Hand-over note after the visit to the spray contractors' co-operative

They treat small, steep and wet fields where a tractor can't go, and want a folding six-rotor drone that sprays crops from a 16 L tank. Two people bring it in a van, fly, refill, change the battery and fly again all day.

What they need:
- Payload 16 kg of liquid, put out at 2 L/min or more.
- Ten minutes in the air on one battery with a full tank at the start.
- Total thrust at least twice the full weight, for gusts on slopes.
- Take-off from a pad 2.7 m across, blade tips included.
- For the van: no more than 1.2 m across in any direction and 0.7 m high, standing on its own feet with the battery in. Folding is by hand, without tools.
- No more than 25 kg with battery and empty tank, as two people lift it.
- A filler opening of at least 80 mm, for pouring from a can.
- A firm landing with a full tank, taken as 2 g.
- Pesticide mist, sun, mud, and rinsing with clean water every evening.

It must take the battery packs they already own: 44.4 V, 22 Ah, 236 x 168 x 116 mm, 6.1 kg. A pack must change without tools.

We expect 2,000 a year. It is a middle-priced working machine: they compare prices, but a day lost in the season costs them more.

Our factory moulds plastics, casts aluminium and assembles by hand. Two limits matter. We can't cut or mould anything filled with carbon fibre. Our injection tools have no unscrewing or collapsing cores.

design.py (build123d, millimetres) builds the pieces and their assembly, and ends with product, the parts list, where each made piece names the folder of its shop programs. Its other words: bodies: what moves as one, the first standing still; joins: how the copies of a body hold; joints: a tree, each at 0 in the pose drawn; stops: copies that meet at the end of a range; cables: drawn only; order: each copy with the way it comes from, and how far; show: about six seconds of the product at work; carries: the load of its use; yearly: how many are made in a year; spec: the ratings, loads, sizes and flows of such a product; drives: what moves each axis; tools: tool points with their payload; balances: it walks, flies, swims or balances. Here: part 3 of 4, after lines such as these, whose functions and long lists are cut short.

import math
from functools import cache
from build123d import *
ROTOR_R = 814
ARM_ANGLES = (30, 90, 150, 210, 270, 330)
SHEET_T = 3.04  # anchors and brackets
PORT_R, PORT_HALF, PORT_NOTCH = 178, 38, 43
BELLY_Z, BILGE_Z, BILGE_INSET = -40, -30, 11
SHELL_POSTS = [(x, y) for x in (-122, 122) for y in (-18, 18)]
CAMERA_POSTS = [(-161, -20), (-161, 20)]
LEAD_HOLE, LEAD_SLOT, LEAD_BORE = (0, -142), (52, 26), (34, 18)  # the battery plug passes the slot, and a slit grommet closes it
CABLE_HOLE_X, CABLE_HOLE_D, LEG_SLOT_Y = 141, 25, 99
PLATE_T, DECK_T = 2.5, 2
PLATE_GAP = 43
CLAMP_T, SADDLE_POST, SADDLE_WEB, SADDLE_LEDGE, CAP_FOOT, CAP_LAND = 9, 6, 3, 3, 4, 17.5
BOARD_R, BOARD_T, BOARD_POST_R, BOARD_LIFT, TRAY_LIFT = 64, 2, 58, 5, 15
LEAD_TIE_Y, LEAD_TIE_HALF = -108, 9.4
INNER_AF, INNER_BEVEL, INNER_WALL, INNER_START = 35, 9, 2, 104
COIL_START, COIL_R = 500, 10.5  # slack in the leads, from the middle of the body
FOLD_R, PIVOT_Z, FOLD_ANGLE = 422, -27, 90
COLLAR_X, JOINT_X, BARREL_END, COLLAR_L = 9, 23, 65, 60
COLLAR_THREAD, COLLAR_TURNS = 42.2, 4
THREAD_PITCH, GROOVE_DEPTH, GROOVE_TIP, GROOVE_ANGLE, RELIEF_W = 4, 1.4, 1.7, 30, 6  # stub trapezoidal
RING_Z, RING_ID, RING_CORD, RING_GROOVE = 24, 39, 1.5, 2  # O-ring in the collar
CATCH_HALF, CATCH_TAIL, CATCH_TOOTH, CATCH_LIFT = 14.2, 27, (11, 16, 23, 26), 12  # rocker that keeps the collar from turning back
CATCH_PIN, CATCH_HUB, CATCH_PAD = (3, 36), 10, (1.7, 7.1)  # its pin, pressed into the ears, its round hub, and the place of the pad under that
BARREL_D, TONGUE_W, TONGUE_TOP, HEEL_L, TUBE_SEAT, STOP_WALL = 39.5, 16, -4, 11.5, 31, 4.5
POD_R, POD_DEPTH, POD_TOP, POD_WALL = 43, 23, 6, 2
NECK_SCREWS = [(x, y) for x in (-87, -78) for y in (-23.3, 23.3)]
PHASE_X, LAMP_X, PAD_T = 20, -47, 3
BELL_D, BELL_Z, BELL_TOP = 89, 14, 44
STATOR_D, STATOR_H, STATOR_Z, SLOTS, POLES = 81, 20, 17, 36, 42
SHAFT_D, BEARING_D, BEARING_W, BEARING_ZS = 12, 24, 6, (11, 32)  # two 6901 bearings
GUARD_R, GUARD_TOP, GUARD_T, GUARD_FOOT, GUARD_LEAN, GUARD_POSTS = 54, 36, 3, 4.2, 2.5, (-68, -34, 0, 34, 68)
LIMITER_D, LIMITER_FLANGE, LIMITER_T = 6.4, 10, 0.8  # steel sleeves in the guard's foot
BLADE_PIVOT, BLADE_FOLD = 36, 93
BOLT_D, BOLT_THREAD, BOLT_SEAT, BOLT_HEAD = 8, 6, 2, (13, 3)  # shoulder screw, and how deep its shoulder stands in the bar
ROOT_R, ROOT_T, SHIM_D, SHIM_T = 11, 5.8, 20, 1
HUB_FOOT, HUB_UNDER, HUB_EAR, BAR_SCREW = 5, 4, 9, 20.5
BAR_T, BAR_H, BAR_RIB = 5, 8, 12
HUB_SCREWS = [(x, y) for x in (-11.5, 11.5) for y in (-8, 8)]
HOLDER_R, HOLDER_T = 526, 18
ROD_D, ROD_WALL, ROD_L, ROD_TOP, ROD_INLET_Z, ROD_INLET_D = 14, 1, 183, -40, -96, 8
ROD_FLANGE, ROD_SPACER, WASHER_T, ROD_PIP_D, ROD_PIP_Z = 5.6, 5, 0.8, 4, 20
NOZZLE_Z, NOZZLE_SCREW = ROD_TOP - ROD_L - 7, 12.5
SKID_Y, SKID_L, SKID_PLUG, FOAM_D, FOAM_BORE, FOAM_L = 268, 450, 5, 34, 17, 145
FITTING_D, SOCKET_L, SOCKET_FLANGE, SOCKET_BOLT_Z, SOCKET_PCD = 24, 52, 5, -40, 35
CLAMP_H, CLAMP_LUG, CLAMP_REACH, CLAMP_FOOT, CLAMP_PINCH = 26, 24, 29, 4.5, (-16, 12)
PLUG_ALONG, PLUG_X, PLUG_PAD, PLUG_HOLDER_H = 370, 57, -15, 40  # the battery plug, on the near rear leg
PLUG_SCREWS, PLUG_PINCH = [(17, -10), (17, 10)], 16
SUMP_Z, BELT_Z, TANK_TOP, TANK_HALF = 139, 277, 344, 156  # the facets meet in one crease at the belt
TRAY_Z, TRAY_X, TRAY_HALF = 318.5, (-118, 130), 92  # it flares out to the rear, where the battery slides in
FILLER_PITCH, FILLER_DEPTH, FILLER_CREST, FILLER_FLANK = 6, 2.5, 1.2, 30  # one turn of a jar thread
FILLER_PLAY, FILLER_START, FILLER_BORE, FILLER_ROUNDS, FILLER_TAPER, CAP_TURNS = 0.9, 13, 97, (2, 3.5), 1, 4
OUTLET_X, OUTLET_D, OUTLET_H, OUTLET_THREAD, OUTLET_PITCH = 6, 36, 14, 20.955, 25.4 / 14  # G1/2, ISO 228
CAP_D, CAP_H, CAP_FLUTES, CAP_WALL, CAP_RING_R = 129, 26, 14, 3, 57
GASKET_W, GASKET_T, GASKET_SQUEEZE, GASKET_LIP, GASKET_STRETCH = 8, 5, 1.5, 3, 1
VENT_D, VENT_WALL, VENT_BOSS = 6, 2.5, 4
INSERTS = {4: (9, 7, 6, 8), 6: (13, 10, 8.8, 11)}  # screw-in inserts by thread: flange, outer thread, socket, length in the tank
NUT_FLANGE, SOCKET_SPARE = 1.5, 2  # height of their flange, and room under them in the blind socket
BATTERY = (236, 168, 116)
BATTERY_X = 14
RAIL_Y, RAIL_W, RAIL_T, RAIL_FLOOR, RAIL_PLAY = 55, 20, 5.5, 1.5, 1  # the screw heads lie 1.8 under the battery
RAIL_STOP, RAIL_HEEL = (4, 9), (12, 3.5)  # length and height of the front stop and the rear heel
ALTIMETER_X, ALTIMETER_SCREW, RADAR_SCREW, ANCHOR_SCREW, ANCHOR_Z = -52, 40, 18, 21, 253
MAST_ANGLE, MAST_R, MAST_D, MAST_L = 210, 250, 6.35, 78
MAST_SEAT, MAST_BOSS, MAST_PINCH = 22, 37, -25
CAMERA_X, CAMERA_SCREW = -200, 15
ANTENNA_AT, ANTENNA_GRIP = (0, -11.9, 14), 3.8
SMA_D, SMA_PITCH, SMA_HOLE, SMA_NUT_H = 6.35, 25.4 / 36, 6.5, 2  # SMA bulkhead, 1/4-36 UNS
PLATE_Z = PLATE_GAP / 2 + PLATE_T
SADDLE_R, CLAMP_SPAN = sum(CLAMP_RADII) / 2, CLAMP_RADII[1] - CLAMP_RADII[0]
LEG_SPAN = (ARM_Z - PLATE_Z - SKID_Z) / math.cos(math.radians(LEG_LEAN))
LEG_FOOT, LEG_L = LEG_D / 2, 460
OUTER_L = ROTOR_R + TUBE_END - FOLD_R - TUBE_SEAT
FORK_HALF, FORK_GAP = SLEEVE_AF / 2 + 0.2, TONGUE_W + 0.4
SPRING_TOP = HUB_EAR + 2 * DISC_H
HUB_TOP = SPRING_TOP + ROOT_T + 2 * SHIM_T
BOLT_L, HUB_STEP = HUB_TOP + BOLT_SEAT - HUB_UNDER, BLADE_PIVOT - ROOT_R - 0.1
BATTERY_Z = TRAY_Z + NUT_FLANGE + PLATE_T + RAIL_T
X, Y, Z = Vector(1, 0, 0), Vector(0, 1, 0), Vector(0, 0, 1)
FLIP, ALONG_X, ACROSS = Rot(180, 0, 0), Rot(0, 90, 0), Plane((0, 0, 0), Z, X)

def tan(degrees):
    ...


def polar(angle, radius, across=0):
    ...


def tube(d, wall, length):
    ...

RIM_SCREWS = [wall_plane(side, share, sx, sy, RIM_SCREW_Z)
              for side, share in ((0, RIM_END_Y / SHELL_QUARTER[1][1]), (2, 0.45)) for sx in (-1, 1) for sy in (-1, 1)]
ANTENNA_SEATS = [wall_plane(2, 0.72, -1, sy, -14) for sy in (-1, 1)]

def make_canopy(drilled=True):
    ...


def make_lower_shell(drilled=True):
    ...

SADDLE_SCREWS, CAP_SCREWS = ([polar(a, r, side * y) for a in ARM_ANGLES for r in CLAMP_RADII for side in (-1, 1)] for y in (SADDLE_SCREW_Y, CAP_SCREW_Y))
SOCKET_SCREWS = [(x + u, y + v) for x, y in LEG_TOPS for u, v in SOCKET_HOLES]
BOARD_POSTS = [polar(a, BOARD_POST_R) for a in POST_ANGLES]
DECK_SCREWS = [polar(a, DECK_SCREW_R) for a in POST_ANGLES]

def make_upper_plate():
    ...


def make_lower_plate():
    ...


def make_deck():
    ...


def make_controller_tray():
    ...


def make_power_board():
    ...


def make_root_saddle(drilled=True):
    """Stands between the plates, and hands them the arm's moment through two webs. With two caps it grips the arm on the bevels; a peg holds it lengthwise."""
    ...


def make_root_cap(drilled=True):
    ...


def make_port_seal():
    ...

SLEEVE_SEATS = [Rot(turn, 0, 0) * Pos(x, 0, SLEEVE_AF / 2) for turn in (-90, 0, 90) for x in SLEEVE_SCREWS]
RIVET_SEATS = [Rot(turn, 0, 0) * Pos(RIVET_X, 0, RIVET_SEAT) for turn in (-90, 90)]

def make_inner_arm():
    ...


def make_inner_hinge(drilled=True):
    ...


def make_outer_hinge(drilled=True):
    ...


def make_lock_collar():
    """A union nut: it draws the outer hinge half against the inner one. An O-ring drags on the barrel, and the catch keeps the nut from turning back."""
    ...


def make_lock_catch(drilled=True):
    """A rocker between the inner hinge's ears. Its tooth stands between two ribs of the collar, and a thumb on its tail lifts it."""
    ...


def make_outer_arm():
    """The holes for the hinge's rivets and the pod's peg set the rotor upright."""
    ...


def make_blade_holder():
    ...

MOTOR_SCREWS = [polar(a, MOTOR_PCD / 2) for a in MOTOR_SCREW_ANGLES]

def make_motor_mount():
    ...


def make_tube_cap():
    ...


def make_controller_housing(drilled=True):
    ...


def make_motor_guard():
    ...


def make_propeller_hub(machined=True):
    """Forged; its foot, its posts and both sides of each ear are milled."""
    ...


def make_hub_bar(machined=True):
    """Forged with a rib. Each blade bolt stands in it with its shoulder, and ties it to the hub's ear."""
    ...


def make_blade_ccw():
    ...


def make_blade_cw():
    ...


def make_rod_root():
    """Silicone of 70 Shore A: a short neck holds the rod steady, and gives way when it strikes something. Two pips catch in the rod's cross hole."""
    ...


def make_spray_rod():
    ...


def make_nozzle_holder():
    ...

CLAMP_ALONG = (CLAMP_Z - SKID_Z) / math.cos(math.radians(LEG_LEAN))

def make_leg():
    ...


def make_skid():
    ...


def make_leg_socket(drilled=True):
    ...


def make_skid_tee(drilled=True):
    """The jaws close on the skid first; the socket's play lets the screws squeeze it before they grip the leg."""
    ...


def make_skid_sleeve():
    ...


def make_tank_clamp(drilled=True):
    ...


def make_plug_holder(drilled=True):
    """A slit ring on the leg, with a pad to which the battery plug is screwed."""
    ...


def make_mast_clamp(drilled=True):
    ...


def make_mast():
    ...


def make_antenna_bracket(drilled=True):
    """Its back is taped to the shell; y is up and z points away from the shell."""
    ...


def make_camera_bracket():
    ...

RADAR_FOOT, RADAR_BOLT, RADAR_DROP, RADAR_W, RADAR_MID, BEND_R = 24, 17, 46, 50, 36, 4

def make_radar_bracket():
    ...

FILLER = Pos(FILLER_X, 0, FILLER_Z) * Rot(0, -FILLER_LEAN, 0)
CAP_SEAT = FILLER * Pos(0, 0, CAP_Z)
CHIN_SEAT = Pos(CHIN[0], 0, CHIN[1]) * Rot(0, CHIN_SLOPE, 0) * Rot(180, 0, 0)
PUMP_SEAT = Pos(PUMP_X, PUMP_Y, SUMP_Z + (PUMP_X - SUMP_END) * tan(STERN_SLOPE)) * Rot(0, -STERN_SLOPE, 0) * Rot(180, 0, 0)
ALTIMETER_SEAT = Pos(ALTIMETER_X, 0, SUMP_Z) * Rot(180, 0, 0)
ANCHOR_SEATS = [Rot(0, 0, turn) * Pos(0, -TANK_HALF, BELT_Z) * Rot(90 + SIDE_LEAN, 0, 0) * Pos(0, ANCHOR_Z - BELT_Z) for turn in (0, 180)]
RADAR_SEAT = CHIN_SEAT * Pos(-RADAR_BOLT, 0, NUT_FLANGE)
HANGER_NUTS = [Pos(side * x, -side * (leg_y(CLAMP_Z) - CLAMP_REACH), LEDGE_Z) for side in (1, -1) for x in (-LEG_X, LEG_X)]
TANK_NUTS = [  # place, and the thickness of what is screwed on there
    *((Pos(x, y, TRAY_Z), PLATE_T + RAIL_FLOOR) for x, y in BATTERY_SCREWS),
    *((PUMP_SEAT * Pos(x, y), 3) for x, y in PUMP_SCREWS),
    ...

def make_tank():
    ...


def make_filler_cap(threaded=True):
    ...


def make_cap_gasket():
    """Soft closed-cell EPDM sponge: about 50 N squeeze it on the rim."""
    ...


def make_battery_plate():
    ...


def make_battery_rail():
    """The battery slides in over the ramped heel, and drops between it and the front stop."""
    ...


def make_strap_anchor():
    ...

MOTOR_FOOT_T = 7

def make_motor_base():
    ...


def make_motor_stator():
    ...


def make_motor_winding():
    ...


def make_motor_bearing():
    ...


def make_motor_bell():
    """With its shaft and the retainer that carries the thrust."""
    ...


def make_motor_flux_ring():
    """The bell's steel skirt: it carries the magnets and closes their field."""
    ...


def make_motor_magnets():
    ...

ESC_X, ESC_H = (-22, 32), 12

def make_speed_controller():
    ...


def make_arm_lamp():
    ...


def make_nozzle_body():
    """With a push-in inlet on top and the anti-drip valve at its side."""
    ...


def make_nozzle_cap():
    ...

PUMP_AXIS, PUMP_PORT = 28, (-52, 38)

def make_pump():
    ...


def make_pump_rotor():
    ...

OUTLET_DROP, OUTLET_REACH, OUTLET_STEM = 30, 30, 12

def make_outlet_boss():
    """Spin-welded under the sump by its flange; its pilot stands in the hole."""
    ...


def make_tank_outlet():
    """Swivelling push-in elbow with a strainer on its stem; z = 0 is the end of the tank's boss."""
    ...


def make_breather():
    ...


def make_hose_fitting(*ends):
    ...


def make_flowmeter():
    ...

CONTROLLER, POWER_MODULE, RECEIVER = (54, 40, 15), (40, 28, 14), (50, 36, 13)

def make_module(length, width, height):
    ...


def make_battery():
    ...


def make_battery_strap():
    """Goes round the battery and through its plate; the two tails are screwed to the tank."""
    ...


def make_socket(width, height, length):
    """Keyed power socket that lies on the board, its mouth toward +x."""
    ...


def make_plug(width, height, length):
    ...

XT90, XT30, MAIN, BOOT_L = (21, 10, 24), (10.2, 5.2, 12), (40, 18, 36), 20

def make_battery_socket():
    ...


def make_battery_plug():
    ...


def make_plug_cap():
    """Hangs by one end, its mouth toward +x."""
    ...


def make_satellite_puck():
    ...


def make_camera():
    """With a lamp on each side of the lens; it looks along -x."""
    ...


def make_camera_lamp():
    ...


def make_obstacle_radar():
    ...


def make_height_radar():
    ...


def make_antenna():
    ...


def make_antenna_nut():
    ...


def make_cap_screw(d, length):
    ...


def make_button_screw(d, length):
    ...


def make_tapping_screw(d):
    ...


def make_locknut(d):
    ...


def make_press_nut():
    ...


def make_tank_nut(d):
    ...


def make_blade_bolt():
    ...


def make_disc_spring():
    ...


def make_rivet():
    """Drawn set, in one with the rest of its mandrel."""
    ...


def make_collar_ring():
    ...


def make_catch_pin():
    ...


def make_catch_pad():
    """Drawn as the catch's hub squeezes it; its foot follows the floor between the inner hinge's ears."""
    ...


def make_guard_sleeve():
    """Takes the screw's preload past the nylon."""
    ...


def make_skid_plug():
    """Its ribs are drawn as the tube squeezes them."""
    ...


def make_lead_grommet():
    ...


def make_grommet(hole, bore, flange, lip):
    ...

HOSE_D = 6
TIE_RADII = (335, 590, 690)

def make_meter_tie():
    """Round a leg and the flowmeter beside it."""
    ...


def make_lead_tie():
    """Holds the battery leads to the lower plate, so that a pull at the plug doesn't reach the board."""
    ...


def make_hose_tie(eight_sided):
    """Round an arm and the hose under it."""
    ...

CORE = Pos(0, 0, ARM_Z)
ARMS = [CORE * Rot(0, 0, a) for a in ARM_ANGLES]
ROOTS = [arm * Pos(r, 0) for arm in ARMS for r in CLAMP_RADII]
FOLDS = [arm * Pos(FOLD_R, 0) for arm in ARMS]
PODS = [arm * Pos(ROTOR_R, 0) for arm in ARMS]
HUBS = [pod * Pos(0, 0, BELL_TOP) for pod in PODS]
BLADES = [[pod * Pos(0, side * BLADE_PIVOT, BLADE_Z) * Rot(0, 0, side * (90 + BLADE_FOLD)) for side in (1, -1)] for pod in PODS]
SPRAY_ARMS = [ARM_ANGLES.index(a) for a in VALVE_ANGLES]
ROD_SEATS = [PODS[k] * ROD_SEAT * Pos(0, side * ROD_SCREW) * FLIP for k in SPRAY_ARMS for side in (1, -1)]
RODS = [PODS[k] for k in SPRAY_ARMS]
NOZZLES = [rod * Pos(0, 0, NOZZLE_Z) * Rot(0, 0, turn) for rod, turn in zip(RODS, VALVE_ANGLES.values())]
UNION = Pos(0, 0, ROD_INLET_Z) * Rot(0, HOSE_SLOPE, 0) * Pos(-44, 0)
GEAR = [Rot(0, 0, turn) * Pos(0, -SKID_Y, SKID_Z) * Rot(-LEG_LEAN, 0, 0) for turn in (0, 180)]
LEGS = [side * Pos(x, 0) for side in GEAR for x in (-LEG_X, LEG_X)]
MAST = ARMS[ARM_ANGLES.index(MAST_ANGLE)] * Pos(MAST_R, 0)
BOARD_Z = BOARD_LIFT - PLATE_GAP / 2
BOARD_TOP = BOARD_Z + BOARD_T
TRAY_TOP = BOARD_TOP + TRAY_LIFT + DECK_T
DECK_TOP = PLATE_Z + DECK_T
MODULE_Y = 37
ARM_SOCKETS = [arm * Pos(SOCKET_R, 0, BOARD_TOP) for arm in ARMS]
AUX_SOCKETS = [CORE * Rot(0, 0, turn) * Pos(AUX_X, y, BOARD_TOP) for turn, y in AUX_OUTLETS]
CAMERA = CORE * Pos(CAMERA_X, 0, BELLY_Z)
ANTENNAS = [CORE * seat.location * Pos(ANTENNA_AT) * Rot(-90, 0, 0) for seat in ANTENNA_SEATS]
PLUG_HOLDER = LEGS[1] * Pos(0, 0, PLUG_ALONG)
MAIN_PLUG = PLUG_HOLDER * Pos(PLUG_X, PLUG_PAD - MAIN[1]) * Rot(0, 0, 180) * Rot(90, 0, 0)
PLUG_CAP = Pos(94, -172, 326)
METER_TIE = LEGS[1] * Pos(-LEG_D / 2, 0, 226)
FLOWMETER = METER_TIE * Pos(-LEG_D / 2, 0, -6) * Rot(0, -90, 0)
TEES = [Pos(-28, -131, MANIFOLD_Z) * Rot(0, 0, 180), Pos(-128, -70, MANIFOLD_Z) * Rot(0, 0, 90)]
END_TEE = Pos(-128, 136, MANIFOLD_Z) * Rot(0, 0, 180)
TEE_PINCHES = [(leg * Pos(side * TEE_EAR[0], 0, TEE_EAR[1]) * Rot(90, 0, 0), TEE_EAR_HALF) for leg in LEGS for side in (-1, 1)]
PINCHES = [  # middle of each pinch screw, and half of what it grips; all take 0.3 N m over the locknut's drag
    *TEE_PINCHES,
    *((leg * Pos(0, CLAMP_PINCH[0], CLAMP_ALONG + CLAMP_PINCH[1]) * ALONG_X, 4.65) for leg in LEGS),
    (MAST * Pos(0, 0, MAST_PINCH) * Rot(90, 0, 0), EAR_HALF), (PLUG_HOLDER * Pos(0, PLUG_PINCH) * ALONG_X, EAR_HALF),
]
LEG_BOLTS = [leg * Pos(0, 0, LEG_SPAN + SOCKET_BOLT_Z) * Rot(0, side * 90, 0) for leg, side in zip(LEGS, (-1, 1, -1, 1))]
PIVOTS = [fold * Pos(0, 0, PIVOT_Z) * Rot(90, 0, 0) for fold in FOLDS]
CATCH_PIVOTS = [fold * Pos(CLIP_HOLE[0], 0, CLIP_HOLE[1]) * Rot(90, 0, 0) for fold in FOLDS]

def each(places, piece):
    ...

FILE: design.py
def pattern(frames, points, z, turn=Location()):
    return [frame * Pos(x, y, z) * turn for frame in frames for x, y in points]


def pair(y):
    return [(0, y), (0, -y)]


if __name__ == "__main__":
    assembly = Compound(children=[
        CORE * Pos(0, 0, -PLATE_Z) * make_lower_plate(),  # Lower plate-1
        CORE * Pos(0, 0, PLATE_GAP / 2) * make_upper_plate(),  # Upper plate-1
        CORE * Pos(0, 0, PLATE_Z) * make_deck(),  # Deck-1
        CORE * make_canopy(),  # Canopy-1
        CORE * make_lower_shell(),  # Lower shell-1
        *each(pattern(ARMS, [(SADDLE_R, 0)], 0), make_root_saddle()),  # Root saddle
        *each(ROOTS, make_root_cap()),  # Root cap
        *each(pattern([CORE], CAP_SCREWS, CAP_LAND), make_cap_screw(3, 25)),  # Root screw
        *each(pattern([CORE * FLIP, CORE], SADDLE_SCREWS, PLATE_Z), make_cap_screw(3, 12)),  # Plate screw
        *each(pattern([CORE], DECK_SCREWS, PLATE_GAP / 2, FLIP), make_press_nut()),  # Deck nut
        *each(pattern([CORE], DECK_SCREWS, DECK_TOP), make_cap_screw(3, 8)),  # Deck screw
        *each([CORE * seat.location for seat in RIM_SCREWS], make_tapping_screw(2.2)),  # Canopy screw
        *each(pattern([CORE], SHELL_POSTS, -PLATE_GAP / 2), make_tapping_screw(2.9)),  # Shell screw
        CORE * Pos(*LEAD_HOLE, BELLY_Z) * make_lead_grommet(),  # Lead grommet-1
        CORE * Pos(-CABLE_HOLE_X, 0, BELLY_Z) * make_grommet(CABLE_HOLE_D, 19, 31, 2),  # Cable grommet-1
        CORE * Pos(0, 0, BOARD_Z) * make_power_board(),  # Power board-1
        CORE * Pos(0, LEAD_TIE_Y, -PLATE_GAP / 2) * make_lead_tie(),  # Lead tie-1
        CORE * Pos(0, 0, TRAY_TOP - DECK_T) * make_controller_tray(),  # Controller tray-1
        *each(pattern([CORE], BOARD_POSTS, -PLATE_GAP / 2), tube(6, 1.4, BOARD_LIFT)),  # Board spacer
        *each(pattern([CORE], BOARD_POSTS, BOARD_TOP), tube(6, 1.4, TRAY_LIFT)),  # Tray spacer
        *each(pattern([CORE], BOARD_POSTS, TRAY_TOP), make_cap_screw(3, 30)),  # Board bolt
        *each(pattern([CORE], BOARD_POSTS, -PLATE_Z, FLIP), make_press_nut()),  # Board nut
        *each(ARM_SOCKETS, make_socket(*XT90)),  # Arm socket
        *each(ARM_SOCKETS, make_plug(*XT90)),  # Arm plug
        *each(AUX_SOCKETS, make_socket(*XT30)),  # Accessory socket
        *each(AUX_SOCKETS, make_plug(*XT30)),  # Accessory plug
        CORE * Pos(0, 0, TRAY_TOP) * make_module(*CONTROLLER),  # Flight controller-1
        CORE * Pos(0, MODULE_Y, TRAY_TOP) * make_module(*POWER_MODULE),  # Power module-1
        CORE * Pos(0, 0, DECK_TOP) * make_module(*RECEIVER),  # Receiver-1
        *each(pattern(ARMS, [(INNER_START, 0)], 0), make_inner_arm()),  # Inner arm
        *each(pattern(ARMS, [(PORT_R, 0)], 0, Plane.YZ.location), make_port_seal()),  # Port seal
        *each(FOLDS, make_inner_hinge()),  # Inner hinge
        *each([fold * seat for fold in FOLDS for seat in SLEEVE_SEATS], make_button_screw(4, 10)),  # Hinge screw
        *each(pattern(PIVOTS, [(0, 0)], FORK_HALF), make_cap_screw(5, 50)),  # Pivot bolt
        *each(pattern(PIVOTS, [(0, 0)], -FORK_HALF, FLIP), make_locknut(5)),  # Pivot nut
        *each(FOLDS, make_outer_hinge()),  # Outer hinge
        *each(pattern(FOLDS, [(COLLAR_X, 0)], 0, ALONG_X), make_lock_collar()),  # Lock collar
        *each(pattern(FOLDS, [(COLLAR_X + RING_Z + RING_GROOVE / 2, 0)], 0, ALONG_X), make_collar_ring()),  # Collar ring
        *each(FOLDS, make_lock_catch()),  # Lock catch
        *each(pattern(CATCH_PIVOTS, [(0, 0)], -CATCH_PIN[1] / 2), make_catch_pin()),  # Catch pin
        *each(FOLDS, make_catch_pad()),  # Catch pad
        *each(pattern(FOLDS, [(TUBE_SEAT, 0)], 0, ALONG_X), make_outer_arm()),  # Outer arm
        *each([fold * seat for fold in FOLDS for seat in RIVET_SEATS], make_rivet()),  # Arm rivet
        *each(pattern(ARMS, [(HOLDER_R, 0)], 0, ACROSS.location), make_blade_holder()),  # Blade holder
        *each(PODS, make_motor_mount()),  # Motor mount
        *each(PODS, make_controller_housing()),  # Controller housing
        *each(PODS, make_tube_cap()),  # Tube cap
        *each(pattern(PODS, NECK_SCREWS, POD_TOP), make_cap_screw(3, 12)),  # Neck screw
        *each(pattern(PODS, [(0, 0)], POD_WALL - POD_DEPTH), make_speed_controller()),  # Speed controller
        *each(pattern(PODS, [(LAMP_X, 0)], -POD_DEPTH - 1), make_arm_lamp()),  # Arm lamp
        *each(pattern(PODS, [(0, 0)], -POD_DEPTH - GUARD_FOOT), make_motor_guard()),  # Motor guard
        *each(pattern(PODS, MOTOR_SCREWS[:2], -POD_DEPTH - GUARD_FOOT), make_guard_sleeve()),  # Guard sleeve
        *each(pattern(PODS, MOTOR_SCREWS[:2], -POD_DEPTH - GUARD_FOOT - LIMITER_T, FLIP), make_cap_screw(4, 40)),  # Guard screw
        *each(pattern(PODS, MOTOR_SCREWS[2:], -POD_DEPTH, FLIP), make_cap_screw(4, 35)),  # Motor screw
        *each(PODS, make_motor_base()),  # Motor base
        *each(PODS, make_motor_stator()),  # Motor stator
        *each(PODS, make_motor_winding()),  # Motor winding
        *each([pod * Pos(0, 0, z) for pod in PODS for z in BEARING_ZS], make_motor_bearing()),  # Motor bearing
        *each(PODS, make_motor_bell()),  # Motor bell
        *each(PODS, make_motor_flux_ring()),  # Motor flux ring
        *each(PODS, make_motor_magnets()),  # Motor magnets
        *each(HUBS, make_propeller_hub()),  # Propeller hub
        *each(pattern(HUBS, HUB_SCREWS, HUB_FOOT), make_cap_screw(3, 10)),  # Hub screw
        *each(pattern(HUBS, pair(BLADE_PIVOT), HUB_UNDER, FLIP), make_blade_bolt()),  # Blade bolt
        *each(pattern(HUBS, pair(BLADE_PIVOT), HUB_EAR) + pattern(HUBS, pair(BLADE_PIVOT), SPRING_TOP, FLIP), make_disc_spring()),  # Blade spring
        *each(pattern(HUBS, pair(BLADE_PIVOT), SPRING_TOP) + pattern(HUBS, pair(BLADE_PIVOT), HUB_TOP - SHIM_T), tube(SHIM_D, 5.8, SHIM_T)),  # Blade washer
        *each(sum(BLADES[0::2], []), make_blade_ccw()),  # Blade CCW
        *each(sum(BLADES[1::2], []), make_blade_cw()),  # Blade CW
        *each(pattern(HUBS, [(0, 0)], HUB_TOP), make_hub_bar()),  # Hub bar
        *each(pattern(HUBS, pair(BAR_SCREW), HUB_TOP + BAR_H), make_cap_screw(4, 16)),  # Bar screw
        *each(pattern(RODS, [(0, 0)], -POD_DEPTH - PAD_T), make_rod_root()),  # Rod root
        *each(ROD_SEATS, tube(6, 1.4, ROD_SPACER)),  # Rod spacer
        *each(pattern(ROD_SEATS, [(0, 0)], ROD_SPACER), tube(9, 2.9, WASHER_T)),  # Rod washer
        *each(pattern(ROD_SEATS, [(0, 0)], ROD_SPACER + WASHER_T), make_cap_screw(3, 10)),  # Rod screw
        *each(pattern(RODS, [(0, 0)], ROD_TOP - ROD_L), make_spray_rod()),  # Spray rod
        *each(NOZZLES, make_nozzle_holder()),  # Nozzle holder
        *each(pattern(NOZZLES, pair(NOZZLE_SCREW), 3), make_cap_screw(3, 8)),  # Nozzle screw
        *each(NOZZLES, make_nozzle_body()),  # Nozzle body
        *each(NOZZLES, make_nozzle_cap()),  # Nozzle cap
        *each([rod * UNION for rod in RODS], make_hose_fitting((HOSE_D, X), (HOSE_D, -X))),  # Hose union
        *each([ARMS[k] * Pos(TIE_RADII[0], 0) for k in SPRAY_ARMS], make_hose_tie(True)),  # Inner tie
        *each([ARMS[k] * Pos(r, 0) for k in SPRAY_ARMS for r in TIE_RADII[1:]], make_hose_tie(False)),  # Outer tie
        *each(TEES, make_hose_fitting((8, X), (8, -X), (HOSE_D, Y))),  # Branch tee
        END_TEE * make_hose_fitting((HOSE_D, X), (HOSE_D, -X), (8, Y)),  # End tee-1
        FLOWMETER * make_flowmeter(),  # Flowmeter-1
        METER_TIE * make_meter_tie(),  # Meter tie-1
        *each(pattern(LEGS, [(0, 0)], LEG_SPAN), make_leg_socket()),  # Leg socket
        *each(pattern([CORE], SOCKET_SCREWS, -PLATE_GAP / 2), make_cap_screw(3, 8)),  # Socket screw
        *each(pattern(LEGS, [(0, 0)], LEG_FOOT), make_leg()),  # Leg
        *each(pattern(LEG_BOLTS, [(0, 0)], FITTING_D / 2), make_cap_screw(4, 30)),  # Leg bolt
        *each(pattern(LEG_BOLTS, [(0, 0)], -FITTING_D / 2, FLIP), make_locknut(4)),  # Leg nut
        *each(LEGS, make_skid_tee()),  # Skid tee
        *each(pattern(GEAR, [(-SKID_L / 2, 0)], 0, ALONG_X), make_skid()),  # Skid
        *each([side * Rot(0, turn, 0) * Pos(0, 0, SKID_L / 2 + SKID_PLUG - FOAM_L) for side in GEAR for turn in (-90, 90)], make_skid_sleeve()),  # Skid sleeve
        *each([side * Rot(0, turn, 0) * Pos(0, 0, SKID_L / 2) for side in GEAR for turn in (-90, 90)], make_skid_plug()),  # Skid plug
        *each(pattern(LEGS, [(0, 0)], CLAMP_ALONG), make_tank_clamp()),  # Tank clamp
        *each([place * Pos(0, 0, half) for place, half in TEE_PINCHES], make_cap_screw(3, 20)),  # Tee screw
        *each([place * Pos(0, 0, half) for place, half in PINCHES[len(TEE_PINCHES):]], make_cap_screw(3, 14)),  # Pinch screw
        *each([place * Pos(0, 0, -half) * FLIP for place, half in PINCHES], make_locknut(3)),  # Pinch nut
        Location() * make_tank(),  # Tank-1
        *each(HANGER_NUTS, make_tank_nut(6)),  # Hanger nut
        *each(pattern(HANGER_NUTS, [(0, 0)], NUT_FLANGE + CLAMP_FOOT), make_cap_screw(6, 16)),  # Hanger bolt
        *each([seat for seat, _ in TANK_NUTS], make_tank_nut(4)),  # Tank nut
        *each([seat * Pos(0, 0, NUT_FLANGE + grip) for seat, grip in TANK_NUTS], make_button_screw(4, 12)),  # Tank screw
        CAP_SEAT * make_filler_cap(),  # Filler cap-1
        CAP_SEAT * Pos(0, 0, CAP_H - CAP_WALL - GASKET_T) * make_cap_gasket(),  # Cap gasket-1
        CAP_SEAT * Pos(0, 0, CAP_H + VENT_BOSS) * make_breather(),  # Breather-1
        Pos(OUTLET_X, 0, SUMP_Z) * make_outlet_boss(),  # Outlet boss-1
        Pos(OUTLET_X, 0, SUMP_Z - OUTLET_H) * make_tank_outlet(),  # Tank outlet-1
        PUMP_SEAT * Pos(0, 0, NUT_FLANGE) * make_pump(),  # Pump-1
        PUMP_SEAT * Pos(0, 0, NUT_FLANGE) * make_pump_rotor(),  # Pump rotor-1
        Pos(BATTERY_X, 0, TRAY_Z + NUT_FLANGE) * make_battery_plate(),  # Battery plate-1
        *each([Pos(BATTERY_X, y, BATTERY_Z - RAIL_T) for _, y in pair(RAIL_Y)], make_battery_rail()),  # Battery rail
        Pos(BATTERY_X, 0, BATTERY_Z) * make_battery(),  # Battery-1
        Location() * make_battery_strap(),  # Battery strap-1
        *each(pattern(ANCHOR_SEATS, [(0, 0)], NUT_FLANGE), make_strap_anchor()),  # Strap anchor
        MAIN_PLUG * make_battery_socket(),  # Battery socket-1
        MAIN_PLUG * make_battery_plug(),  # Battery plug-1
        PLUG_HOLDER * make_plug_holder(),  # Plug holder-1
        *each([PLUG_HOLDER * Pos(x, PLUG_PAD + 4, z) * Rot(-90, 0, 0) for x, z in PLUG_SCREWS], make_cap_screw(3, 8)),  # Plug screw
        PLUG_CAP * make_plug_cap(),  # Plug cap-1
        RADAR_SEAT * make_radar_bracket(),  # Radar bracket-1
        RADAR_SEAT * make_obstacle_radar(),  # Obstacle radar-1
        *each(pattern([RADAR_SEAT * Pos(SHEET_T, 0)], pair(RADAR_SCREW), RADAR_MID, ALONG_X), make_cap_screw(3, 8)),  # Radar screw
        ALTIMETER_SEAT * Pos(0, 0, NUT_FLANGE) * make_height_radar(),  # Height radar-1
        CAMERA * Pos(0, 0, -SHEET_T) * make_camera_bracket(),  # Camera bracket-1
        CAMERA * make_camera(),  # Camera-1

        *each(pattern([CAMERA * Pos(-12, 0)], pair(32), 15, Rot(0, -90, 0)), make_camera_lamp()),  # Camera lamp
        *each(pattern([CAMERA], pair(CAMERA_SCREW), -SHEET_T, FLIP), make_cap_screw(3, 8)),  # Camera screw
        *each(pattern([CORE], CAMERA_POSTS, BELLY_Z - SHEET_T, FLIP), make_tapping_screw(2.9)),  # Bracket screw
        MAST * make_mast_clamp(),  # Mast clamp-1
        MAST * Pos(0, 0, MAST_SEAT) * make_mast(),  # Mast-1
        MAST * Pos(0, 0, MAST_SEAT + MAST_L - 8) * make_satellite_puck(),  # Satellite puck-1
        *each([CORE * seat.location for seat in ANTENNA_SEATS], make_antenna_bracket()),  # Antenna bracket
        *each(ANTENNAS, make_antenna()),  # Antenna
        *each(pattern(ANTENNAS, [(0, 0)], ANTENNA_GRIP), make_antenna_nut()),  # Antenna nut
    ])


# ---------------------------------------------------------------- Pieces

def spot(place, x=0, y=0, z=0):
    return [round(v, 3) for v in (place * Pos(x, y, z)).position]


def heading(place, way):
    return [round(v, 6) for v in (place * Pos(way)).position - place.position]


def thread(male, d, pitch, start, end):
    return {"male": male, "d": d, "pitch": pitch, "from": list(start), "to": list(end)}


def bought(name, grams, finish="black plastic", material="plastic", **more):
    return {"bought": name, "grams": grams, "finish": finish, "material": material, **more}


ANODISED = "black anodised"
CARBON = "phenolic laminate", "#1d1e20 plastic"
NYLON = "PA6-GF30", "#2b2c2e plastic"
BLADE = "PA6-GF30", "#34373b plastic"
CASTING = "aluminium A380", "black paint"
PROFILE = "aluminium 6063-T6", ANODISED
WROUGHT = "aluminium 6061-T6", ANODISED
SHEET = "aluminium 5052-H32", ANODISED
BLUE = "ASA", "#1850b8 plastic"
FOAM = "foam", "#2e2d2b plastic"
EPDM = "rubber EPDM", "black rubber"
TANK = "HDPE", "#efede8 plastic"
MADE = {
    "Canopy": BLUE, "Lower shell": BLUE, "Upper plate": CARBON, "Lower plate": CARBON, "Deck": CARBON, "Controller tray": CARBON,
    "Power board": ("FR4", "black plastic"), "Root saddle": CASTING, "Root cap": CASTING, "Port seal": EPDM, "Inner arm": PROFILE, "Inner hinge": NYLON,
    "Outer hinge": CASTING, "Lock collar": PROFILE, "Lock catch": NYLON, "Outer arm": CARBON, "Blade holder": FOAM, "Motor mount": CASTING,
    "Controller housing": CASTING, "Tube cap": CASTING, "Motor guard": NYLON, "Propeller hub": WROUGHT, "Hub bar": WROUGHT, "Blade CCW": BLADE, "Blade CW": BLADE,
    "Rod root": ("silicone", "black rubber"), "Spray rod": CARBON, "Nozzle holder": NYLON, "Leg socket": CASTING, "Leg": CARBON,
    "Skid": CARBON, "Skid tee": NYLON, "Skid sleeve": FOAM, "Tank clamp": NYLON, "Plug holder": NYLON, "Tank": TANK,
    "Filler cap": ("PP", "black plastic"), "Cap gasket": FOAM, "Battery plate": CARBON,
    "Battery rail": ("acetal (POM)", "black plastic"), "Strap anchor": SHEET,
    "Radar bracket": SHEET, "Camera bracket": SHEET, "Mast clamp": NYLON, "Mast": WROUGHT,
    "Antenna bracket": ("ASA", "white plastic"),
}
STANDARD = {  # every screw in tapped metal goes in with medium threadlocker
    "ISO4762 M3x8": ("Deck screw", "Nozzle screw", "Socket screw", "Radar screw", "Camera screw", "Plug screw"),
    "ISO4762 M3x10": ("Hub screw", "Rod screw"), "ISO4762 M3x12": ("Neck screw", "Plate screw"), "ISO4762 M3x14": ("Pinch screw",),
    "ISO4762 M3x20": ("Tee screw",), "ISO4762 M3x25": ("Root screw",), "ISO4762 M3x30": ("Board bolt",),
    "ISO4762 M4x16": ("Bar screw",), "ISO4762 M4x30": ("Leg bolt",), "ISO4762 M4x35": ("Motor screw",), "ISO4762 M4x40": ("Guard screw",),
    "ISO4762 M5x50": ("Pivot bolt",), "ISO4762 M6x16": ("Hanger bolt",), "ISO7380 M4x10": ("Hinge screw",), "ISO7380 M4x12": ("Tank screw",),
    "TAPPING 2.2x9.5": ("Canopy screw",), "TAPPING 2.9x9.5": ("Shell screw", "Bracket screw"),
    "ISO10511 M3": ("Pinch nut",), "ISO10511 M4": ("Leg nut",), "ISO7040 M5": ("Pivot nut",),
}
MOTOR = "brushless outrunner motor 8120, 100 KV, 44.4 V, 3000 W peak, N42SH magnets"
PUMP = "diaphragm pump with brushless motor and driver, 44.4 V 60 W, 5 L/min open flow, with a bypass relief valve that opens at 4.5 bar"
NOZZLE = "spray nozzle body with anti-drip valve and 100-mesh tip strainer, 6 mm push-in inlet, 10 bar"
CAMERA_UNIT = "camera with two LED lamps, 14 to 60 V 8 W, IP67"
pieces = {
    **{name: {"folder": name.lower().replace(" ", "_"), "material": material, "finish": finish} for name, (material, finish) in MADE.items()},
    **{name: {"bought": size, "finish": "stainless steel"} for size, names in STANDARD.items() for name in names},
    "Motor base": bought(MOTOR, 90, ANODISED, "aluminium",
                         threads=[thread(False, 4, 0.7, (x, y, POD_TOP), (x, y, POD_TOP + MOTOR_FOOT_T)) for x, y in MOTOR_SCREWS]),
    "Motor stator": bought(MOTOR, 215, "steel", "electrical steel M270-35A"),
    "Motor winding": bought(MOTOR, 115, "copper", "copper"),
    "Motor bearing": bought(MOTOR, 10, "steel", "steel"),
    "Motor bell": bought(MOTOR, 60, ANODISED, "aluminium",
                         threads=[thread(False, 3, 0.5, (x, y, BELL_TOP), (x, y, BELL_TOP - 5.2)) for x, y in HUB_SCREWS]),
    "Motor flux ring": bought(MOTOR, 81, "black paint", "mild steel S235"),
    "Motor magnets": bought(MOTOR, 68, "nickel", "steel"),
    "Speed controller": bought("potted field-oriented speed controller with soft start, 44.4 V 80 A", 90, material="aluminium"),
    "Arm lamp": bought("LED position lamp 5 V 1 W, M8 x 0.75 stem", 6, "#4fe39a plastic", threads=[thread(True, 8, 0.75, (0, 0, 0), (0, 0, 7))]),
    "Nozzle body": bought(NOZZLE, 34, threads=[thread(True, 20, 1.5, (0, 0, -40), (0, 0, -30)),
                                               *(thread(False, 3, 0.5, (x, y, 0), (x, y, -5)) for x, y in pair(NOZZLE_SCREW))]),
    "Nozzle cap": bought("flat-fan spray tip 110-015 in an M20 x 1.5 cap with seal, 10 bar", 9, "#10b884 plastic",
                         threads=[thread(False, 20, 1.5, (0, 0, -32), (0, 0, -40))]),
    "Pump": bought(PUMP, 300),
    "Pump rotor": bought(PUMP, 88, "steel", "steel"),
    "Outlet boss": bought("spin-weld tank boss G1/2, HDPE", 14, TANK[1], TANK[0],
                          threads=[thread(False, OUTLET_THREAD, OUTLET_PITCH, (0, 0, -OUTLET_H), (0, 0, 0))]),
    "Tank outlet": bought("tank outlet G1/2 with FKM face seal, strainer and swivelling 12 mm push-in elbow", 24,
                          threads=[thread(True, OUTLET_THREAD, OUTLET_PITCH, (0, 0, 0), (0, 0, OUTLET_STEM))]),
    "Breather": bought("snap-in duckbill breather for a 6 mm hole, lets air in at 5 mbar and out at 50", 0.3, "black rubber", "silicone"),
    "Hose union": bought("push-in union, 6 mm tube, 10 bar", 5),
    "Branch tee": bought("push-in reducing tee 8-6-8, 10 bar", 11),
    "End tee": bought("push-in reducing tee 6-8-6, 10 bar", 10),
    "Flowmeter": bought("in-line flowmeter 0.2 to 6 L/min, 5 V pulses, 8 mm push-in, 10 bar", 30),
    **{f"{name} tie": bought("cable tie 3.6 x 200, nylon, 180 N", 1, material="pa66", flexible=True) for name in ("Inner", "Outer", "Meter", "Lead")},
    "Flight controller": bought("flight controller with gyros and barometer, 5 V 2 W", 56, "dark grey paint", "aluminium"),
    "Power module": bought("power module 44.4 V to 5 V 3 A and 12 V 2 A", 40, material="aluminium"),
    "Receiver": bought("radio and video link receiver 2.4 GHz, 12 V 3 W", 40),
    "Satellite puck": bought("satellite receiver with compass, 5 V 0.5 W", 45, "white plastic"),
    "Antenna": bought("whip antenna 2.4 GHz on an SMA bulkhead", 10, threads=[thread(True, SMA_D, SMA_PITCH, (0, 0, 0), (0, 0, 8))]),
    "Antenna nut": bought("SMA bulkhead nut 1/4-36", 0.4, "brass", "brass", threads=[thread(False, SMA_D, SMA_PITCH, (0, 0, 0), (0, 0, SMA_NUT_H))]),
    "Camera": bought(CAMERA_UNIT, 70, threads=[thread(False, 3, 0.5, (x, y, 0), (x, y, 8)) for x, y in pair(CAMERA_SCREW)]),
    "Camera lamp": bought(CAMERA_UNIT, 2, "#f3f0d8 plastic"),
    "Obstacle radar": bought("obstacle radar 24 GHz, CAN, 12 V 2 W", 90,
                             threads=[thread(False, 3, 0.5, (0, y, RADAR_MID), (-8, y, RADAR_MID)) for _, y in pair(RADAR_SCREW)]),
    "Height radar": bought("terrain radar 24 GHz, CAN, 12 V 2 W", 95),
    "Battery": bought("lithium polymer battery 12S 44.4 V 22000 mAh 25C, with protection board, fuse, thermistor and a 400 A current gauge on CAN", 6100, "#303133 plastic"),
    "Battery strap": bought("hook-and-loop webbing strap 25 x 700 with two sewn tails", 21, "black fabric", "fabric", flexible=True),
    "Battery socket": bought("anti-spark socket with 10 mm contacts and three signal pins, 180 A, 400 A for 10 s", 45),
    "Battery plug": bought("anti-spark plug with 10 mm contacts and three signal pins, 180 A, 400 A for 10 s", 45,
                           threads=[thread(False, 3, 0.5, (PLUG_X - x, y, MAIN[1]), (PLUG_X - x, y, MAIN[1] - 6)) for x, y in PLUG_SCREWS]),
    "Plug cap": bought("dust cap for the battery plug, on a cord", 9, "black rubber", "rubber"),
    "Arm socket": bought("XT90PW board socket, 45 A, 90 A peak", 8, "#e8b520 plastic"),
    "Arm plug": bought("XT90 cable plug, 45 A, 90 A peak", 8, "#e8b520 plastic"),
    "Accessory socket": bought("XT30PW board socket, 15 A", 1.2, "#e8b520 plastic"),
    "Accessory plug": bought("XT30 cable plug, 15 A", 1, "#e8b520 plastic"),
    "Board spacer": bought("round spacer M3 x 5, bore 3.2, outside 6, nylon", 0.1, "white plastic", "pa66"),
    "Tray spacer": bought("round spacer M3 x 15, bore 3.2, outside 6, nylon", 0.3, "white plastic", "pa66"),
    "Rod spacer": bought("aluminium round spacer M3 x 5, plain, outside 6", 0.3, "aluminium", "aluminium"),
    "Rod washer": bought("large washer M3, 3.2 x 9 x 0.8, stainless", 0.35, "stainless steel", "stainless steel 304"),
    **{name: bought("broaching press nut M3 for laminate, knurled shank", 0.3, "stainless steel", "stainless steel 303",
                    threads=[thread(False, 3, 0.5, (0, 0, -1.5), (0, 0, 1.5))]) for name in ("Deck nut", "Board nut")},
    "Blade washer": bought("plastic washer M8, 8.4 x 20 x 1, nylon", 0.3, material="pa66"),
    "Blade spring": bought("disc spring DIN 2093 C, 16 x 8.2 x 0.4, 154 N", 0.47, "stainless steel", "stainless spring steel 301", flexible=True),
    "Blade bolt": bought("low-head shoulder screw 8 x 16, M6 x 6, class 12.9, black zinc flake, with locking patch", 10, "blackened steel", "alloy steel 42CrMo4",
                         threads=[thread(True, BOLT_THREAD, 1, (0, 0, -BOLT_L), (0, 0, BOLT_SEAT - BOLT_L - BAR_H))]),
    "Guard sleeve": bought("flanged compression limiter M4, 4.4 x 6.4 x 4.2, flange 10, stainless", 1, "stainless steel", "stainless steel 304"),
    "Arm rivet": bought("blind rivet 3.2 x 8, countersunk, aluminium, grip 3.5 to 5", 0.4, "aluminium", "aluminium", set=True),
    "Collar ring": {"bought": "ORING 39x1.5", "finish": "black rubber"},
    "Catch pin": bought("parallel pin 3 m6 x 36, stainless", 2, "stainless steel", "stainless steel 303"),
    "Catch pad": bought("self-adhesive silicone pad 5.4 x 14 x 3, 40 Shore A", 0.3, "black rubber", "silicone", flexible=True),
    "Skid plug": bought("ribbed end plug for 18 x 2 round tube, LDPE", 2, material="LDPE"),
    "Lead grommet": bought("slit oval rubber grommet for a 52 x 26 slot, 2 mm panel", 8, "black rubber", "rubber", flexible=True),
    "Cable grommet": bought("rubber grommet for a 25 mm hole, 25 x 19, 2 mm panel", 3, "black rubber", "rubber", flexible=True),
    **{name: bought(f"flanged self-tapping threaded insert M{d} for plastics, brass", grams, "brass", "brass",
                    threads=[thread(False, d, pitch, (0, 0, NUT_FLANGE), (0, 0, -INSERTS[d][3])),
                             thread(True, INSERTS[d][1], -1.5, (0, 0, 0), (0, 0, -INSERTS[d][3]))])
       for name, d, pitch, grams in (("Tank nut", 4, 0.7, 2.2), ("Hanger nut", 6, 1, 5.5))},
}


# ---------------------------------------------------------------- Bodies, joins and joints

def of(name, k=0, count=1):
    """The copies of a piece in its k-th set of count."""
    return [f"{name}-{k * count + i + 1}" for i in range(count)]


def one(name, k=0):
    return f"{name}-{k + 1}"


def blades(k):
    return of("Blade CW" if k % 2 else "Blade CCW", k // 2, 2)


def layers(name, k):
    """The lower and the upper pair of a piece on the k-th propeller."""
    return [of(name, k, 2), of(name, k + 6, 2)]


def motor(k):
    return [one("Motor base", k), one("Motor stator", k), one("Motor winding", k), *of("Motor bearing", k, 2)]


SIX = range(6)
UNLOCKED = 360 * COLLAR_TURNS
ROD_SWING = [-30, 15]  # outward and inward, when a rod strikes something
ROD_TUCK = 8  # the hand that lowers an arm bends the rod inward at its root, past floor and skid
catches = {f"catch {k + 1}": CATCH_LIFT for k in SIX}
BLADE_SWING = 208.5, 204  # until the leading or the trailing edge meets the hub
HOLDER_WAY, HOLDER_OFF = (-X).rotate(Axis.Y, 25), 200
bodies = {"frame": ["Lower plate-1"], "filler cap": ["Filler cap-1", "Cap gasket-1", "Breather-1"], "pump rotor": ["Pump rotor-1"]}
joints = [
    {"name": "filler", "type": "screw", "on": "frame", "moves": "filler cap", "at": spot(FILLER), "axis": heading(FILLER, Z),
     "pitch": FILLER_PITCH, "range": [0, 360 * CAP_TURNS], "comes_out": True},
    {"name": "pump", "type": "hinge", "on": "frame", "moves": "pump rotor", "at": spot(PUMP_SEAT, z=NUT_FLANGE + PUMP_AXIS), "axis": heading(PUMP_SEAT, X)},
]
drives = [{"joint": "pump", "by": ["Pump-1", "Pump rotor-1"], "rated": 0.13, "peak": 0.3, "speed": 21000}]
stops, before_folding = [], {}
joins = [
    ["Cap gasket-1", "Filler cap-1", "press"], ["Breather-1", "Filler cap-1", "snap"],
    ["Lead grommet-1", "Lower shell-1", "snap"], ["Cable grommet-1", "Lower shell-1", "snap"],
    ["Mast clamp-1", one("Inner arm", ARM_ANGLES.index(MAST_ANGLE)), "clamp"], ["Mast-1", "Mast clamp-1", "glue"], ["Satellite puck-1", "Mast-1", "glue"],
    ["Battery strap-1", "Battery-1", "tie"],  # drawn tight and shut by hook and loop; its tails are looped round the anchors
    ["Plug holder-1", "Leg-2", "clamp"], ["Meter tie-1", "Leg-2", "tie"], ["Meter tie-1", "Flowmeter-1", "tie"], ["Lead tie-1", "Lower plate-1", "tie"],
    *([copy, "Upper plate-1", "press"] for copy in of("Deck nut", 0, 4)),
    *([copy, "Lower plate-1", "press"] for copy in of("Board nut", 0, 4)),
    ["Outlet boss-1", "Tank-1", "weld"],
    # These stick on foam tape, and peel off to be changed
    ["Flight controller-1", "Controller tray-1", "glue"], ["Power module-1", "Controller tray-1", "glue"], ["Receiver-1", "Deck-1", "glue"],
    *([one("Antenna bracket", k), "Lower shell-1", "glue"] for k in range(2)),
    ["Battery plug-1", "Battery socket-1", "press"],  # all plugs hold by their sprung contacts and pull out by hand
]
for kind, count in (("Arm", 6), ("Accessory", 3)):
    for k in range(count):
        joins += [[one(f"{kind} socket", k), "Power board-1", "solder"], [one(f"{kind} plug", k), one(f"{kind} socket", k), "press"]]
for k in range(4):
    joins += [[one("Skid tee", k), one("Leg", k), "clamp"], [one("Skid tee", k), one("Skid", k // 2), "clamp"],
              [one("Tank clamp", k), one("Leg", k), "clamp"], *([one(name, k), one("Skid", k // 2), "press"] for name in ("Skid plug", "Skid sleeve"))]
for k in SIX:
    n, arm, rotor = k + 1, f"arm {k + 1}", f"rotor {k + 1}"
    bodies[arm] = [*(one(name, k) for name in ("Outer arm", "Outer hinge", "Motor mount", "Controller housing", "Tube cap", "Speed controller", "Arm lamp", "Motor guard")),
                   *motor(k), *of("Neck screw", k, 4), *of("Guard sleeve", k, 2), *of("Guard screw", k, 2), *of("Motor screw", k, 2), *of("Arm rivet", k, 2)]
    bodies[rotor] = [*(one(name, k) for name in ("Motor bell", "Motor flux ring", "Motor magnets", "Propeller hub", "Hub bar")),
                     *of("Hub screw", k, 4), *of("Blade bolt", k, 2), *of("Bar screw", k, 2), *sum(layers("Blade spring", k) + layers("Blade washer", k), [])]
    bodies[f"collar {n}"], bodies[f"holder {n}"] = of("Lock collar", k) + of("Collar ring", k), of("Blade holder", k)
    bodies[f"catch {n}"] = of("Lock catch", k)
    released = {f"lock {n}": UNLOCKED}
    if k in SPRAY_ARMS:
        released[f"rod {n}"] = ROD_TUCK
    before_folding |= released
    joints += [
        {"name": f"fold {n}", "type": "hinge", "on": "frame", "moves": arm, "at": spot(PIVOTS[k]), "axis": heading(ARMS[k], Y), "range": [0, FOLD_ANGLE],
         "after": {f"catch {n}": CATCH_LIFT, **released}, "holds_by": [one("Lock collar", k), one("Outer hinge", k)]},
        {"name": f"lock {n}", "type": "screw", "on": arm, "moves": f"collar {n}", "at": spot(FOLDS[k], COLLAR_X), "axis": heading(ARMS[k], X),
         "pitch": THREAD_PITCH, "range": [0, UNLOCKED], "comes_out": True, "after": {f"catch {n}": CATCH_LIFT},
         "holds_by": [one("Collar ring", k), one("Outer hinge", k)]},
        {"name": f"catch {n}", "type": "hinge", "on": "frame", "moves": f"catch {n}", "at": spot(CATCH_PIVOTS[k]), "axis": heading(ARMS[k], -Y),
         "range": [0, CATCH_LIFT], "holds_by": [one("Catch pad", k), one("Lock catch", k)]},
        {"name": f"holder {n}", "type": "slide", "on": arm, "moves": f"holder {n}", "at": spot(ARMS[k], HOLDER_R), "axis": heading(ARMS[k], HOLDER_WAY),
         "range": [0, HOLDER_OFF], "loose": True},
        {"name": rotor, "type": "hinge", "on": arm, "moves": rotor, "at": spot(PODS[k], z=STATOR_Z), "axis": [0, 0, 1]},
    ]
    drives += [{"joint": rotor, "by": [one("Motor stator", k), one("Motor magnets", k)], "rated": 3, "peak": 6, "speed": 23400}]
    stops += [{"joint": f"fold {n}", "at": at, "between": [one("Outer hinge", k), one("Inner hinge", k)]} for at in (0, FOLD_ANGLE)]
    for blade, washer, place, side, letter in zip(blades(k), of("Blade washer", k, 2), BLADES[k], (1, -1), "ab"):
        bodies[f"blade {n}{letter}"] = [blade]
        joints += [{"name": f"blade {n}{letter}", "type": "hinge", "on": rotor, "moves": f"blade {n}{letter}", "at": spot(place), "axis": [0, 0, -side],
                    "range": [0, BLADE_SWING[(side > 0) != k % 2]], "holds_by": [washer, blade]}]  # with about 0.4 N m
    joins += [[one("Outer arm", k), one("Outer hinge", k), "glue"], *([one(name, k), one("Outer arm", k), "clamp"] for name in ("Controller housing", "Tube cap")),
              [one("Speed controller", k), one("Controller housing", k), "glue"], [one("Port seal", k), one("Inner arm", k), "press"],
              *([clamp, one("Inner arm", k), "clamp"] for clamp in of("Root saddle", k) + of("Root cap", k, 2)),
              [one("Catch pin", k), one("Inner hinge", k), "press"], [one("Catch pad", k), one("Inner hinge", k), "glue"],
              [one("Collar ring", k), one("Lock collar", k), "snap"], *([rivet, one("Outer arm", k), "stake"] for rivet in of("Arm rivet", k, 2))]
for i, k in enumerate(SPRAY_ARMS):
    arm, rod = f"arm {k + 1}", f"rod {k + 1}"
    bodies[arm] += [one("Rod root", i), *of("Outer tie", i, 2), *of("Rod spacer", i, 2), *of("Rod washer", i, 2), *of("Rod screw", i, 2)]
    bodies[rod] = [*(one(name, i) for name in ("Spray rod", "Nozzle holder", "Nozzle body", "Nozzle cap", "Hose union")), *of("Nozzle screw", i, 2)]
    joints += [{"name": rod, "type": "hinge", "on": arm, "moves": rod, "at": spot(RODS[i], z=ROD_TOP + 4), "axis": heading(ARMS[k], Y),
                "range": ROD_SWING, "flexes": one("Rod root", i)}]
    joins += [[one("Spray rod", i), one("Rod root", i), "press"], [one("Nozzle holder", i), one("Spray rod", i), "glue"],
              [one("Inner tie", i), one("Inner arm", k), "tie"], *([tie, one("Outer arm", k), "tie"] for tie in of("Outer tie", i, 2))]


# ---------------------------------------------------------------- Order of assembly

def put(copies, way=Z, travel=40, place=Location()):
    return {"put": [copies] if isinstance(copies, str) else copies, "from": heading(place, way), "travel": travel}


def group(name, first, *steps):
    return {"group": name, "steps": [{"put": [first]}, *steps]}


def arm_steps(k):
    """On the bench: the tube is bonded, riveted and cured before its collar goes on, and the controller's leads are drawn through to the root, plug first."""
    arm, n = ARMS[k], k + 1
    mast = [put("Mast clamp-1", -X, 170, arm), *pinch_steps(12)]
    run_up = {"put": [f"@collar {n}"], "path": [heading(arm, X * COLLAR_TURNS * THREAD_PITCH), heading(arm, X * (OUTER_L + 15))], "lead": THREAD_PITCH, "at": spot(FOLDS[k])}
    return [group(f"tube {n}", one("Outer hinge", k), put(one("Outer arm", k), X, 45, arm),
                  *(put(rivet, Z, 12, arm * seat) for rivet, seat in zip(of("Arm rivet", k, 2), RIVET_SEATS))),
            group(f"collar {n}", one("Lock collar", k), put(one("Collar ring", k), -X, 30, arm)),
            group(f"pod {n}", one("Controller housing", k), put(one("Speed controller", k)), put(one("Arm lamp", k), -Z)),
            group(f"arm {n}", one("Inner arm", k), put(one("Inner hinge", k), X, 60, arm),
                  *(put(screw, Z, 15, arm * seat) for screw, seat in zip(of("Hinge screw", k, 6), SLEEVE_SEATS)),
                  *(mast if ARM_ANGLES[k] == MAST_ANGLE else []), put(one("Port seal", k), -X, 90, arm), put(f"@tube {n}", X, 50, arm),
                  put(one("Pivot bolt", k), -Y, 60, arm), put(one("Pivot nut", k), Y, 20, arm), run_up,
                  put(one("Catch pad", k)), put(one("Lock catch", k)), put(one("Catch pin", k), -Y, 45, arm),
                  put(f"@pod {n}", -Z), put(one("Tube cap", k)), put(of("Neck screw", k, 4)), put(one("Motor mount", k)),
                  put([*motor(k), one("Motor bell", k), one("Motor flux ring", k), one("Motor magnets", k)]), put(of("Motor screw", k, 2), -Z, 50),
                  put(one("Motor guard", k), -Z, 80), put(of("Guard sleeve", k, 2), -Z), put(of("Guard screw", k, 2), -Z, 50)),
            put(f"@arm {n}", Z, 60), put(of("Root cap", k, 2)), put(of("Root screw", k, 4)), put(one("Arm plug", k), X, 15, ARM_SOCKETS[k])]


def propeller_steps(k):
    lower, upper = layers("Blade washer", k)
    return [group(f"propeller {k + 1}", one("Propeller hub", k), *map(put, layers("Blade spring", k)), put(lower), put(blades(k)), put(upper),
                  put(one("Hub bar", k)), put(of("Blade bolt", k, 2), -Z), put(of("Bar screw", k, 2))),
            put(f"@propeller {k + 1}"), put(of("Hub screw", k, 4)), put(one("Blade holder", k), HOLDER_WAY, HOLDER_OFF, ARMS[k])]


def rod_steps(i):
    rod = RODS[i]
    return [group(f"lance {i + 1}", one("Nozzle holder", i), put(one("Nozzle body", i), -Z, 40, rod), put(of("Nozzle screw", i, 2), Z, 40, rod),
                  put(one("Nozzle cap", i), -Z, 40, rod), put(one("Spray rod", i), Z, 40, rod)),
            put(one("Rod root", i), -Z), *(put(of(name, i, 2), -Z, 70, rod) for name in ("Rod spacer", "Rod washer", "Rod screw")),
            put(f"@lance {i + 1}", -Z, 50, rod), put(one("Hose union", i), -Z),
            {"put": [one("Inner tie", i), *of("Outer tie", i, 2)], "in_place": "tied"}]


def pinch_steps(k):
    screw = one("Tee screw", k) if k < len(TEE_PINCHES) else one("Pinch screw", k - len(TEE_PINCHES))
    return [put(screw, Z, 25, PINCHES[k][0]), put(one("Pinch nut", k), -Z, 12, PINCHES[k][0])]


def gear_steps(side):
    frame, legs = GEAR[side], (2 * side, 2 * side + 1)
    steps = [put(of("Leg", side, 2), -Z, 230, frame)]
    for k in legs:
        steps += [put(one("Leg bolt", k), Z, 45, LEG_BOLTS[k]), put(one("Leg nut", k), -Z, 15, LEG_BOLTS[k]), *pinch_steps(8 + k)]
    ends = [put(one(name, k), way, 190, frame) for name in ("Skid tee", "Skid plug", "Skid sleeve") for k, way in zip(legs, (-X, X))]
    steps += [group(f"skid {side + 1}", one("Skid", side), *ends), put(f"@skid {side + 1}", -Z, 60, frame)]
    return steps + [step for k in range(4) for step in pinch_steps(4 * side + k)]


def tank_screws(first, count):
    return put([one("Tank screw", first + i) for i in range(count)], Z, 15, TANK_NUTS[first][0])


order = [
    {"put": ["Lower plate-1"]}, put(of("Board nut", 0, 4), -Z), put(of("Root saddle", 0, 6)), put(of("Plate screw", 0, 24), -Z),
    put(of("Leg socket", 0, 4), -Z), put(of("Socket screw", 0, 16)), put(of("Board spacer", 0, 4)),
    group("board", "Power board-1", put(of("Arm socket", 0, 6) + of("Accessory socket", 0, 3))), put("@board"), {"put": ["Lead tie-1"], "in_place": "tied"},
    *(put(one("Accessory plug", k), X, 10, AUX_SOCKETS[k]) for k in range(3)),
    put(of("Tray spacer", 0, 4)), put("Controller tray-1"), put(of("Board bolt", 0, 4), Z, 50),
    put(["Flight controller-1", "Power module-1"]), *(step for k in SIX for step in arm_steps(k)),
    group("upper plate", "Upper plate-1", put(of("Deck nut", 0, 4), -Z)), put("@upper plate"), put(of("Plate screw", 1, 24)),
    group("belly", "Lower shell-1", put("Cable grommet-1", -Z), put("Camera bracket-1", -Z), put(of("Bracket screw", 0, 2), -Z),
          put(["Camera-1", *of("Camera lamp", 0, 2)], -X), put(of("Camera screw", 0, 2), -Z),
          *(put(one("Antenna bracket", k), Z, 20, ANTENNA_SEATS[k].location) for k in range(2)), *(put(one("Antenna", k), -Z, 20, ANTENNAS[k]) for k in range(2)),
          *(put(one("Antenna nut", k), Z, 12, ANTENNAS[k]) for k in range(2))),
    put("@belly", -Z, 100), put(of("Shell screw", 0, 4), Z, 70), put("Lead grommet-1", -Z), put("Deck-1"), put(of("Deck screw", 0, 4)), put("Receiver-1"),
    group("tank", "Tank-1", put(of("Hanger nut", 0, 4)), *(put(one("Tank nut", k), Z, 20, seat) for k, (seat, _) in enumerate(TANK_NUTS)),
          put("Outlet boss-1", -Z), put("Tank outlet-1", -Z),
          put("Battery plate-1"), put(of("Battery rail", 0, 2)), tank_screws(0, 4), {"put": ["Battery strap-1"], "in_place": "threaded"},
          put(["Pump-1", "Pump rotor-1"], Z, 30, PUMP_SEAT), tank_screws(4, 4), put("Height radar-1", -Z), tank_screws(8, 2),
          put("Radar bracket-1", Z, 30, CHIN_SEAT), tank_screws(10, 2), put("Obstacle radar-1", -X, 30, CHIN_SEAT), put(of("Radar screw", 0, 2), X, 15, CHIN_SEAT),
          put(of("Tank clamp", 0, 4)), put(of("Hanger bolt", 0, 4), Z, 25)),
    put("@tank", -Z, 100), group("inlet", "Plug holder-1", put("Battery plug-1", -Y, 20, PLUG_HOLDER), put(of("Plug screw", 0, 2), Y, 30, PLUG_HOLDER)),
    put("@inlet", -Y), *gear_steps(0), *pinch_steps(13), *gear_steps(1),
    *(step for i in range(4) for step in rod_steps(i)),
    put(["Flowmeter-1", "Branch tee-1"], -Y), put(["Branch tee-2", "End tee-1"], -X, 20), {"put": ["Meter tie-1"], "in_place": "tied"},
    put("Canopy-1", Z, 80), *(put(one("Canopy screw", k), Z, 12, seat.location) for k, seat in enumerate(RIM_SCREWS)),
    put("Mast-1"), put("Satellite puck-1"),
    group("cap", "Filler cap-1", put("Cap gasket-1", -Z, 30, FILLER), put("Breather-1", Z, 12, FILLER)),
    {**put("@cap", Z, 30, FILLER), "lead": FILLER_PITCH, "at": spot(FILLER)},
    {"put": ["Battery-1"], "path": [[0, 0, RAIL_HEEL[1] + 0.2], [320, 0, 0]]},
    *(step for k in range(2) for step in (put(one("Strap anchor", k), Z, 20, ANCHOR_SEATS[k]), tank_screws(12 + 2 * k, 2))),
    put("Battery socket-1", X), put("Plug cap-1", -Y),
    *(step for k in SIX for step in propeller_steps(k)),
]


# ---------------------------------------------------------------- Cables and hoses

def via(place, *points, body="frame"):
    return [(body, Vector(*spot(place, *point))) for point in points]


def cable(d, finish, *runs, most=40):
    """Straight from corner to corner, with each corner rounded as widely as its neighbours allow."""
    owners, points = zip(*sum(runs, []))
    legs = [b - a for a, b in zip(points, points[1:])]
    need = [0, *(tan(a.get_angle(b) / 2) + 0.02 for a, b in zip(legs, legs[1:])), 0]
    radii = [leg.length / (a + b) for leg, a, b in zip(legs, need, need[1:])]
    reach = [0, *(min(most, n * min(a, b)) for n, a, b in zip(need[1:], radii, radii[1:])), 0]
    through = []
    for k, leg in enumerate(legs):
        way = leg.normalized()
        ends = [(owners[k], points[k] + way * reach[k]), (owners[k + 1], points[k + 1] - way * reach[k + 1])]
        if leg.length - reach[k] - reach[k + 1] < 3:
            ends = ends[1:] if k else ends[:1]
        through += [[body, [round(v, 2) for v in point], [round(v, 4) for v in way]] for body, point in ends]
    return {"d": d, "finish": finish, "through": through}


def front_way(k):
    """Down through the front grommet, in the k-th of its seven places."""
    x, y = polar(60 * k, 4.6 if k < 6 else 0)
    return via(CORE, (x - CABLE_HOLE_X, y, -14), (x - CABLE_HOLE_X, y, -60 - k))


def along_arm(k, y, z, end_z, phase):
    """From the arm's root through the fold to the speed controller. Three loose turns in the outer arm give 70 mm, and folding takes 55."""
    coil = [(COIL_START + 10 * i, *polar(phase + 60 * i, COIL_R)) for i in range(19)]
    return via(ARMS[k], (125, y, z), (330, y, z), (385, y, z + 4.5)) + via(
        ARMS[k], (COIL_START - 40, y, z + 4.5), *coil, (735, y, z), (772, y, end_z), (ROTOR_R + ESC_X[0], y, end_z), body=f"arm {k + 1}")


def pump_way(k):
    """Round the lower plate's tail and out by the side grommet, so that the battery slides past; k counts three leads side by side."""
    gap = 4 * (k - 1)
    return [*via(CORE, (156 + gap, -8, -6), (156 + gap, -30, -29), (108 + gap, -104 - gap, -29), (28, -142 - gap, -28), (11.5, -142 - gap, -28), (11.5, -142 - gap, -72 - gap)),
            *via(WORLD, (70, -140, 414 - gap), (112 - gap, -112, 408 - gap), (126 - gap, -139, 352), (126 - gap, -168, 278))]


def battery_way(pole):
    """From the socket's boot round to the battery's rear face."""
    out = via(MAIN_PLUG, (-BOOT_L, pole, PLUG_MID), (-BOOT_L - 32, pole, PLUG_MID))
    x, _, z = out[-1][1]
    return out + via(WORLD, (x, -70, z), (BATTERY_X + BATTERY[0] / 2, -70, z))
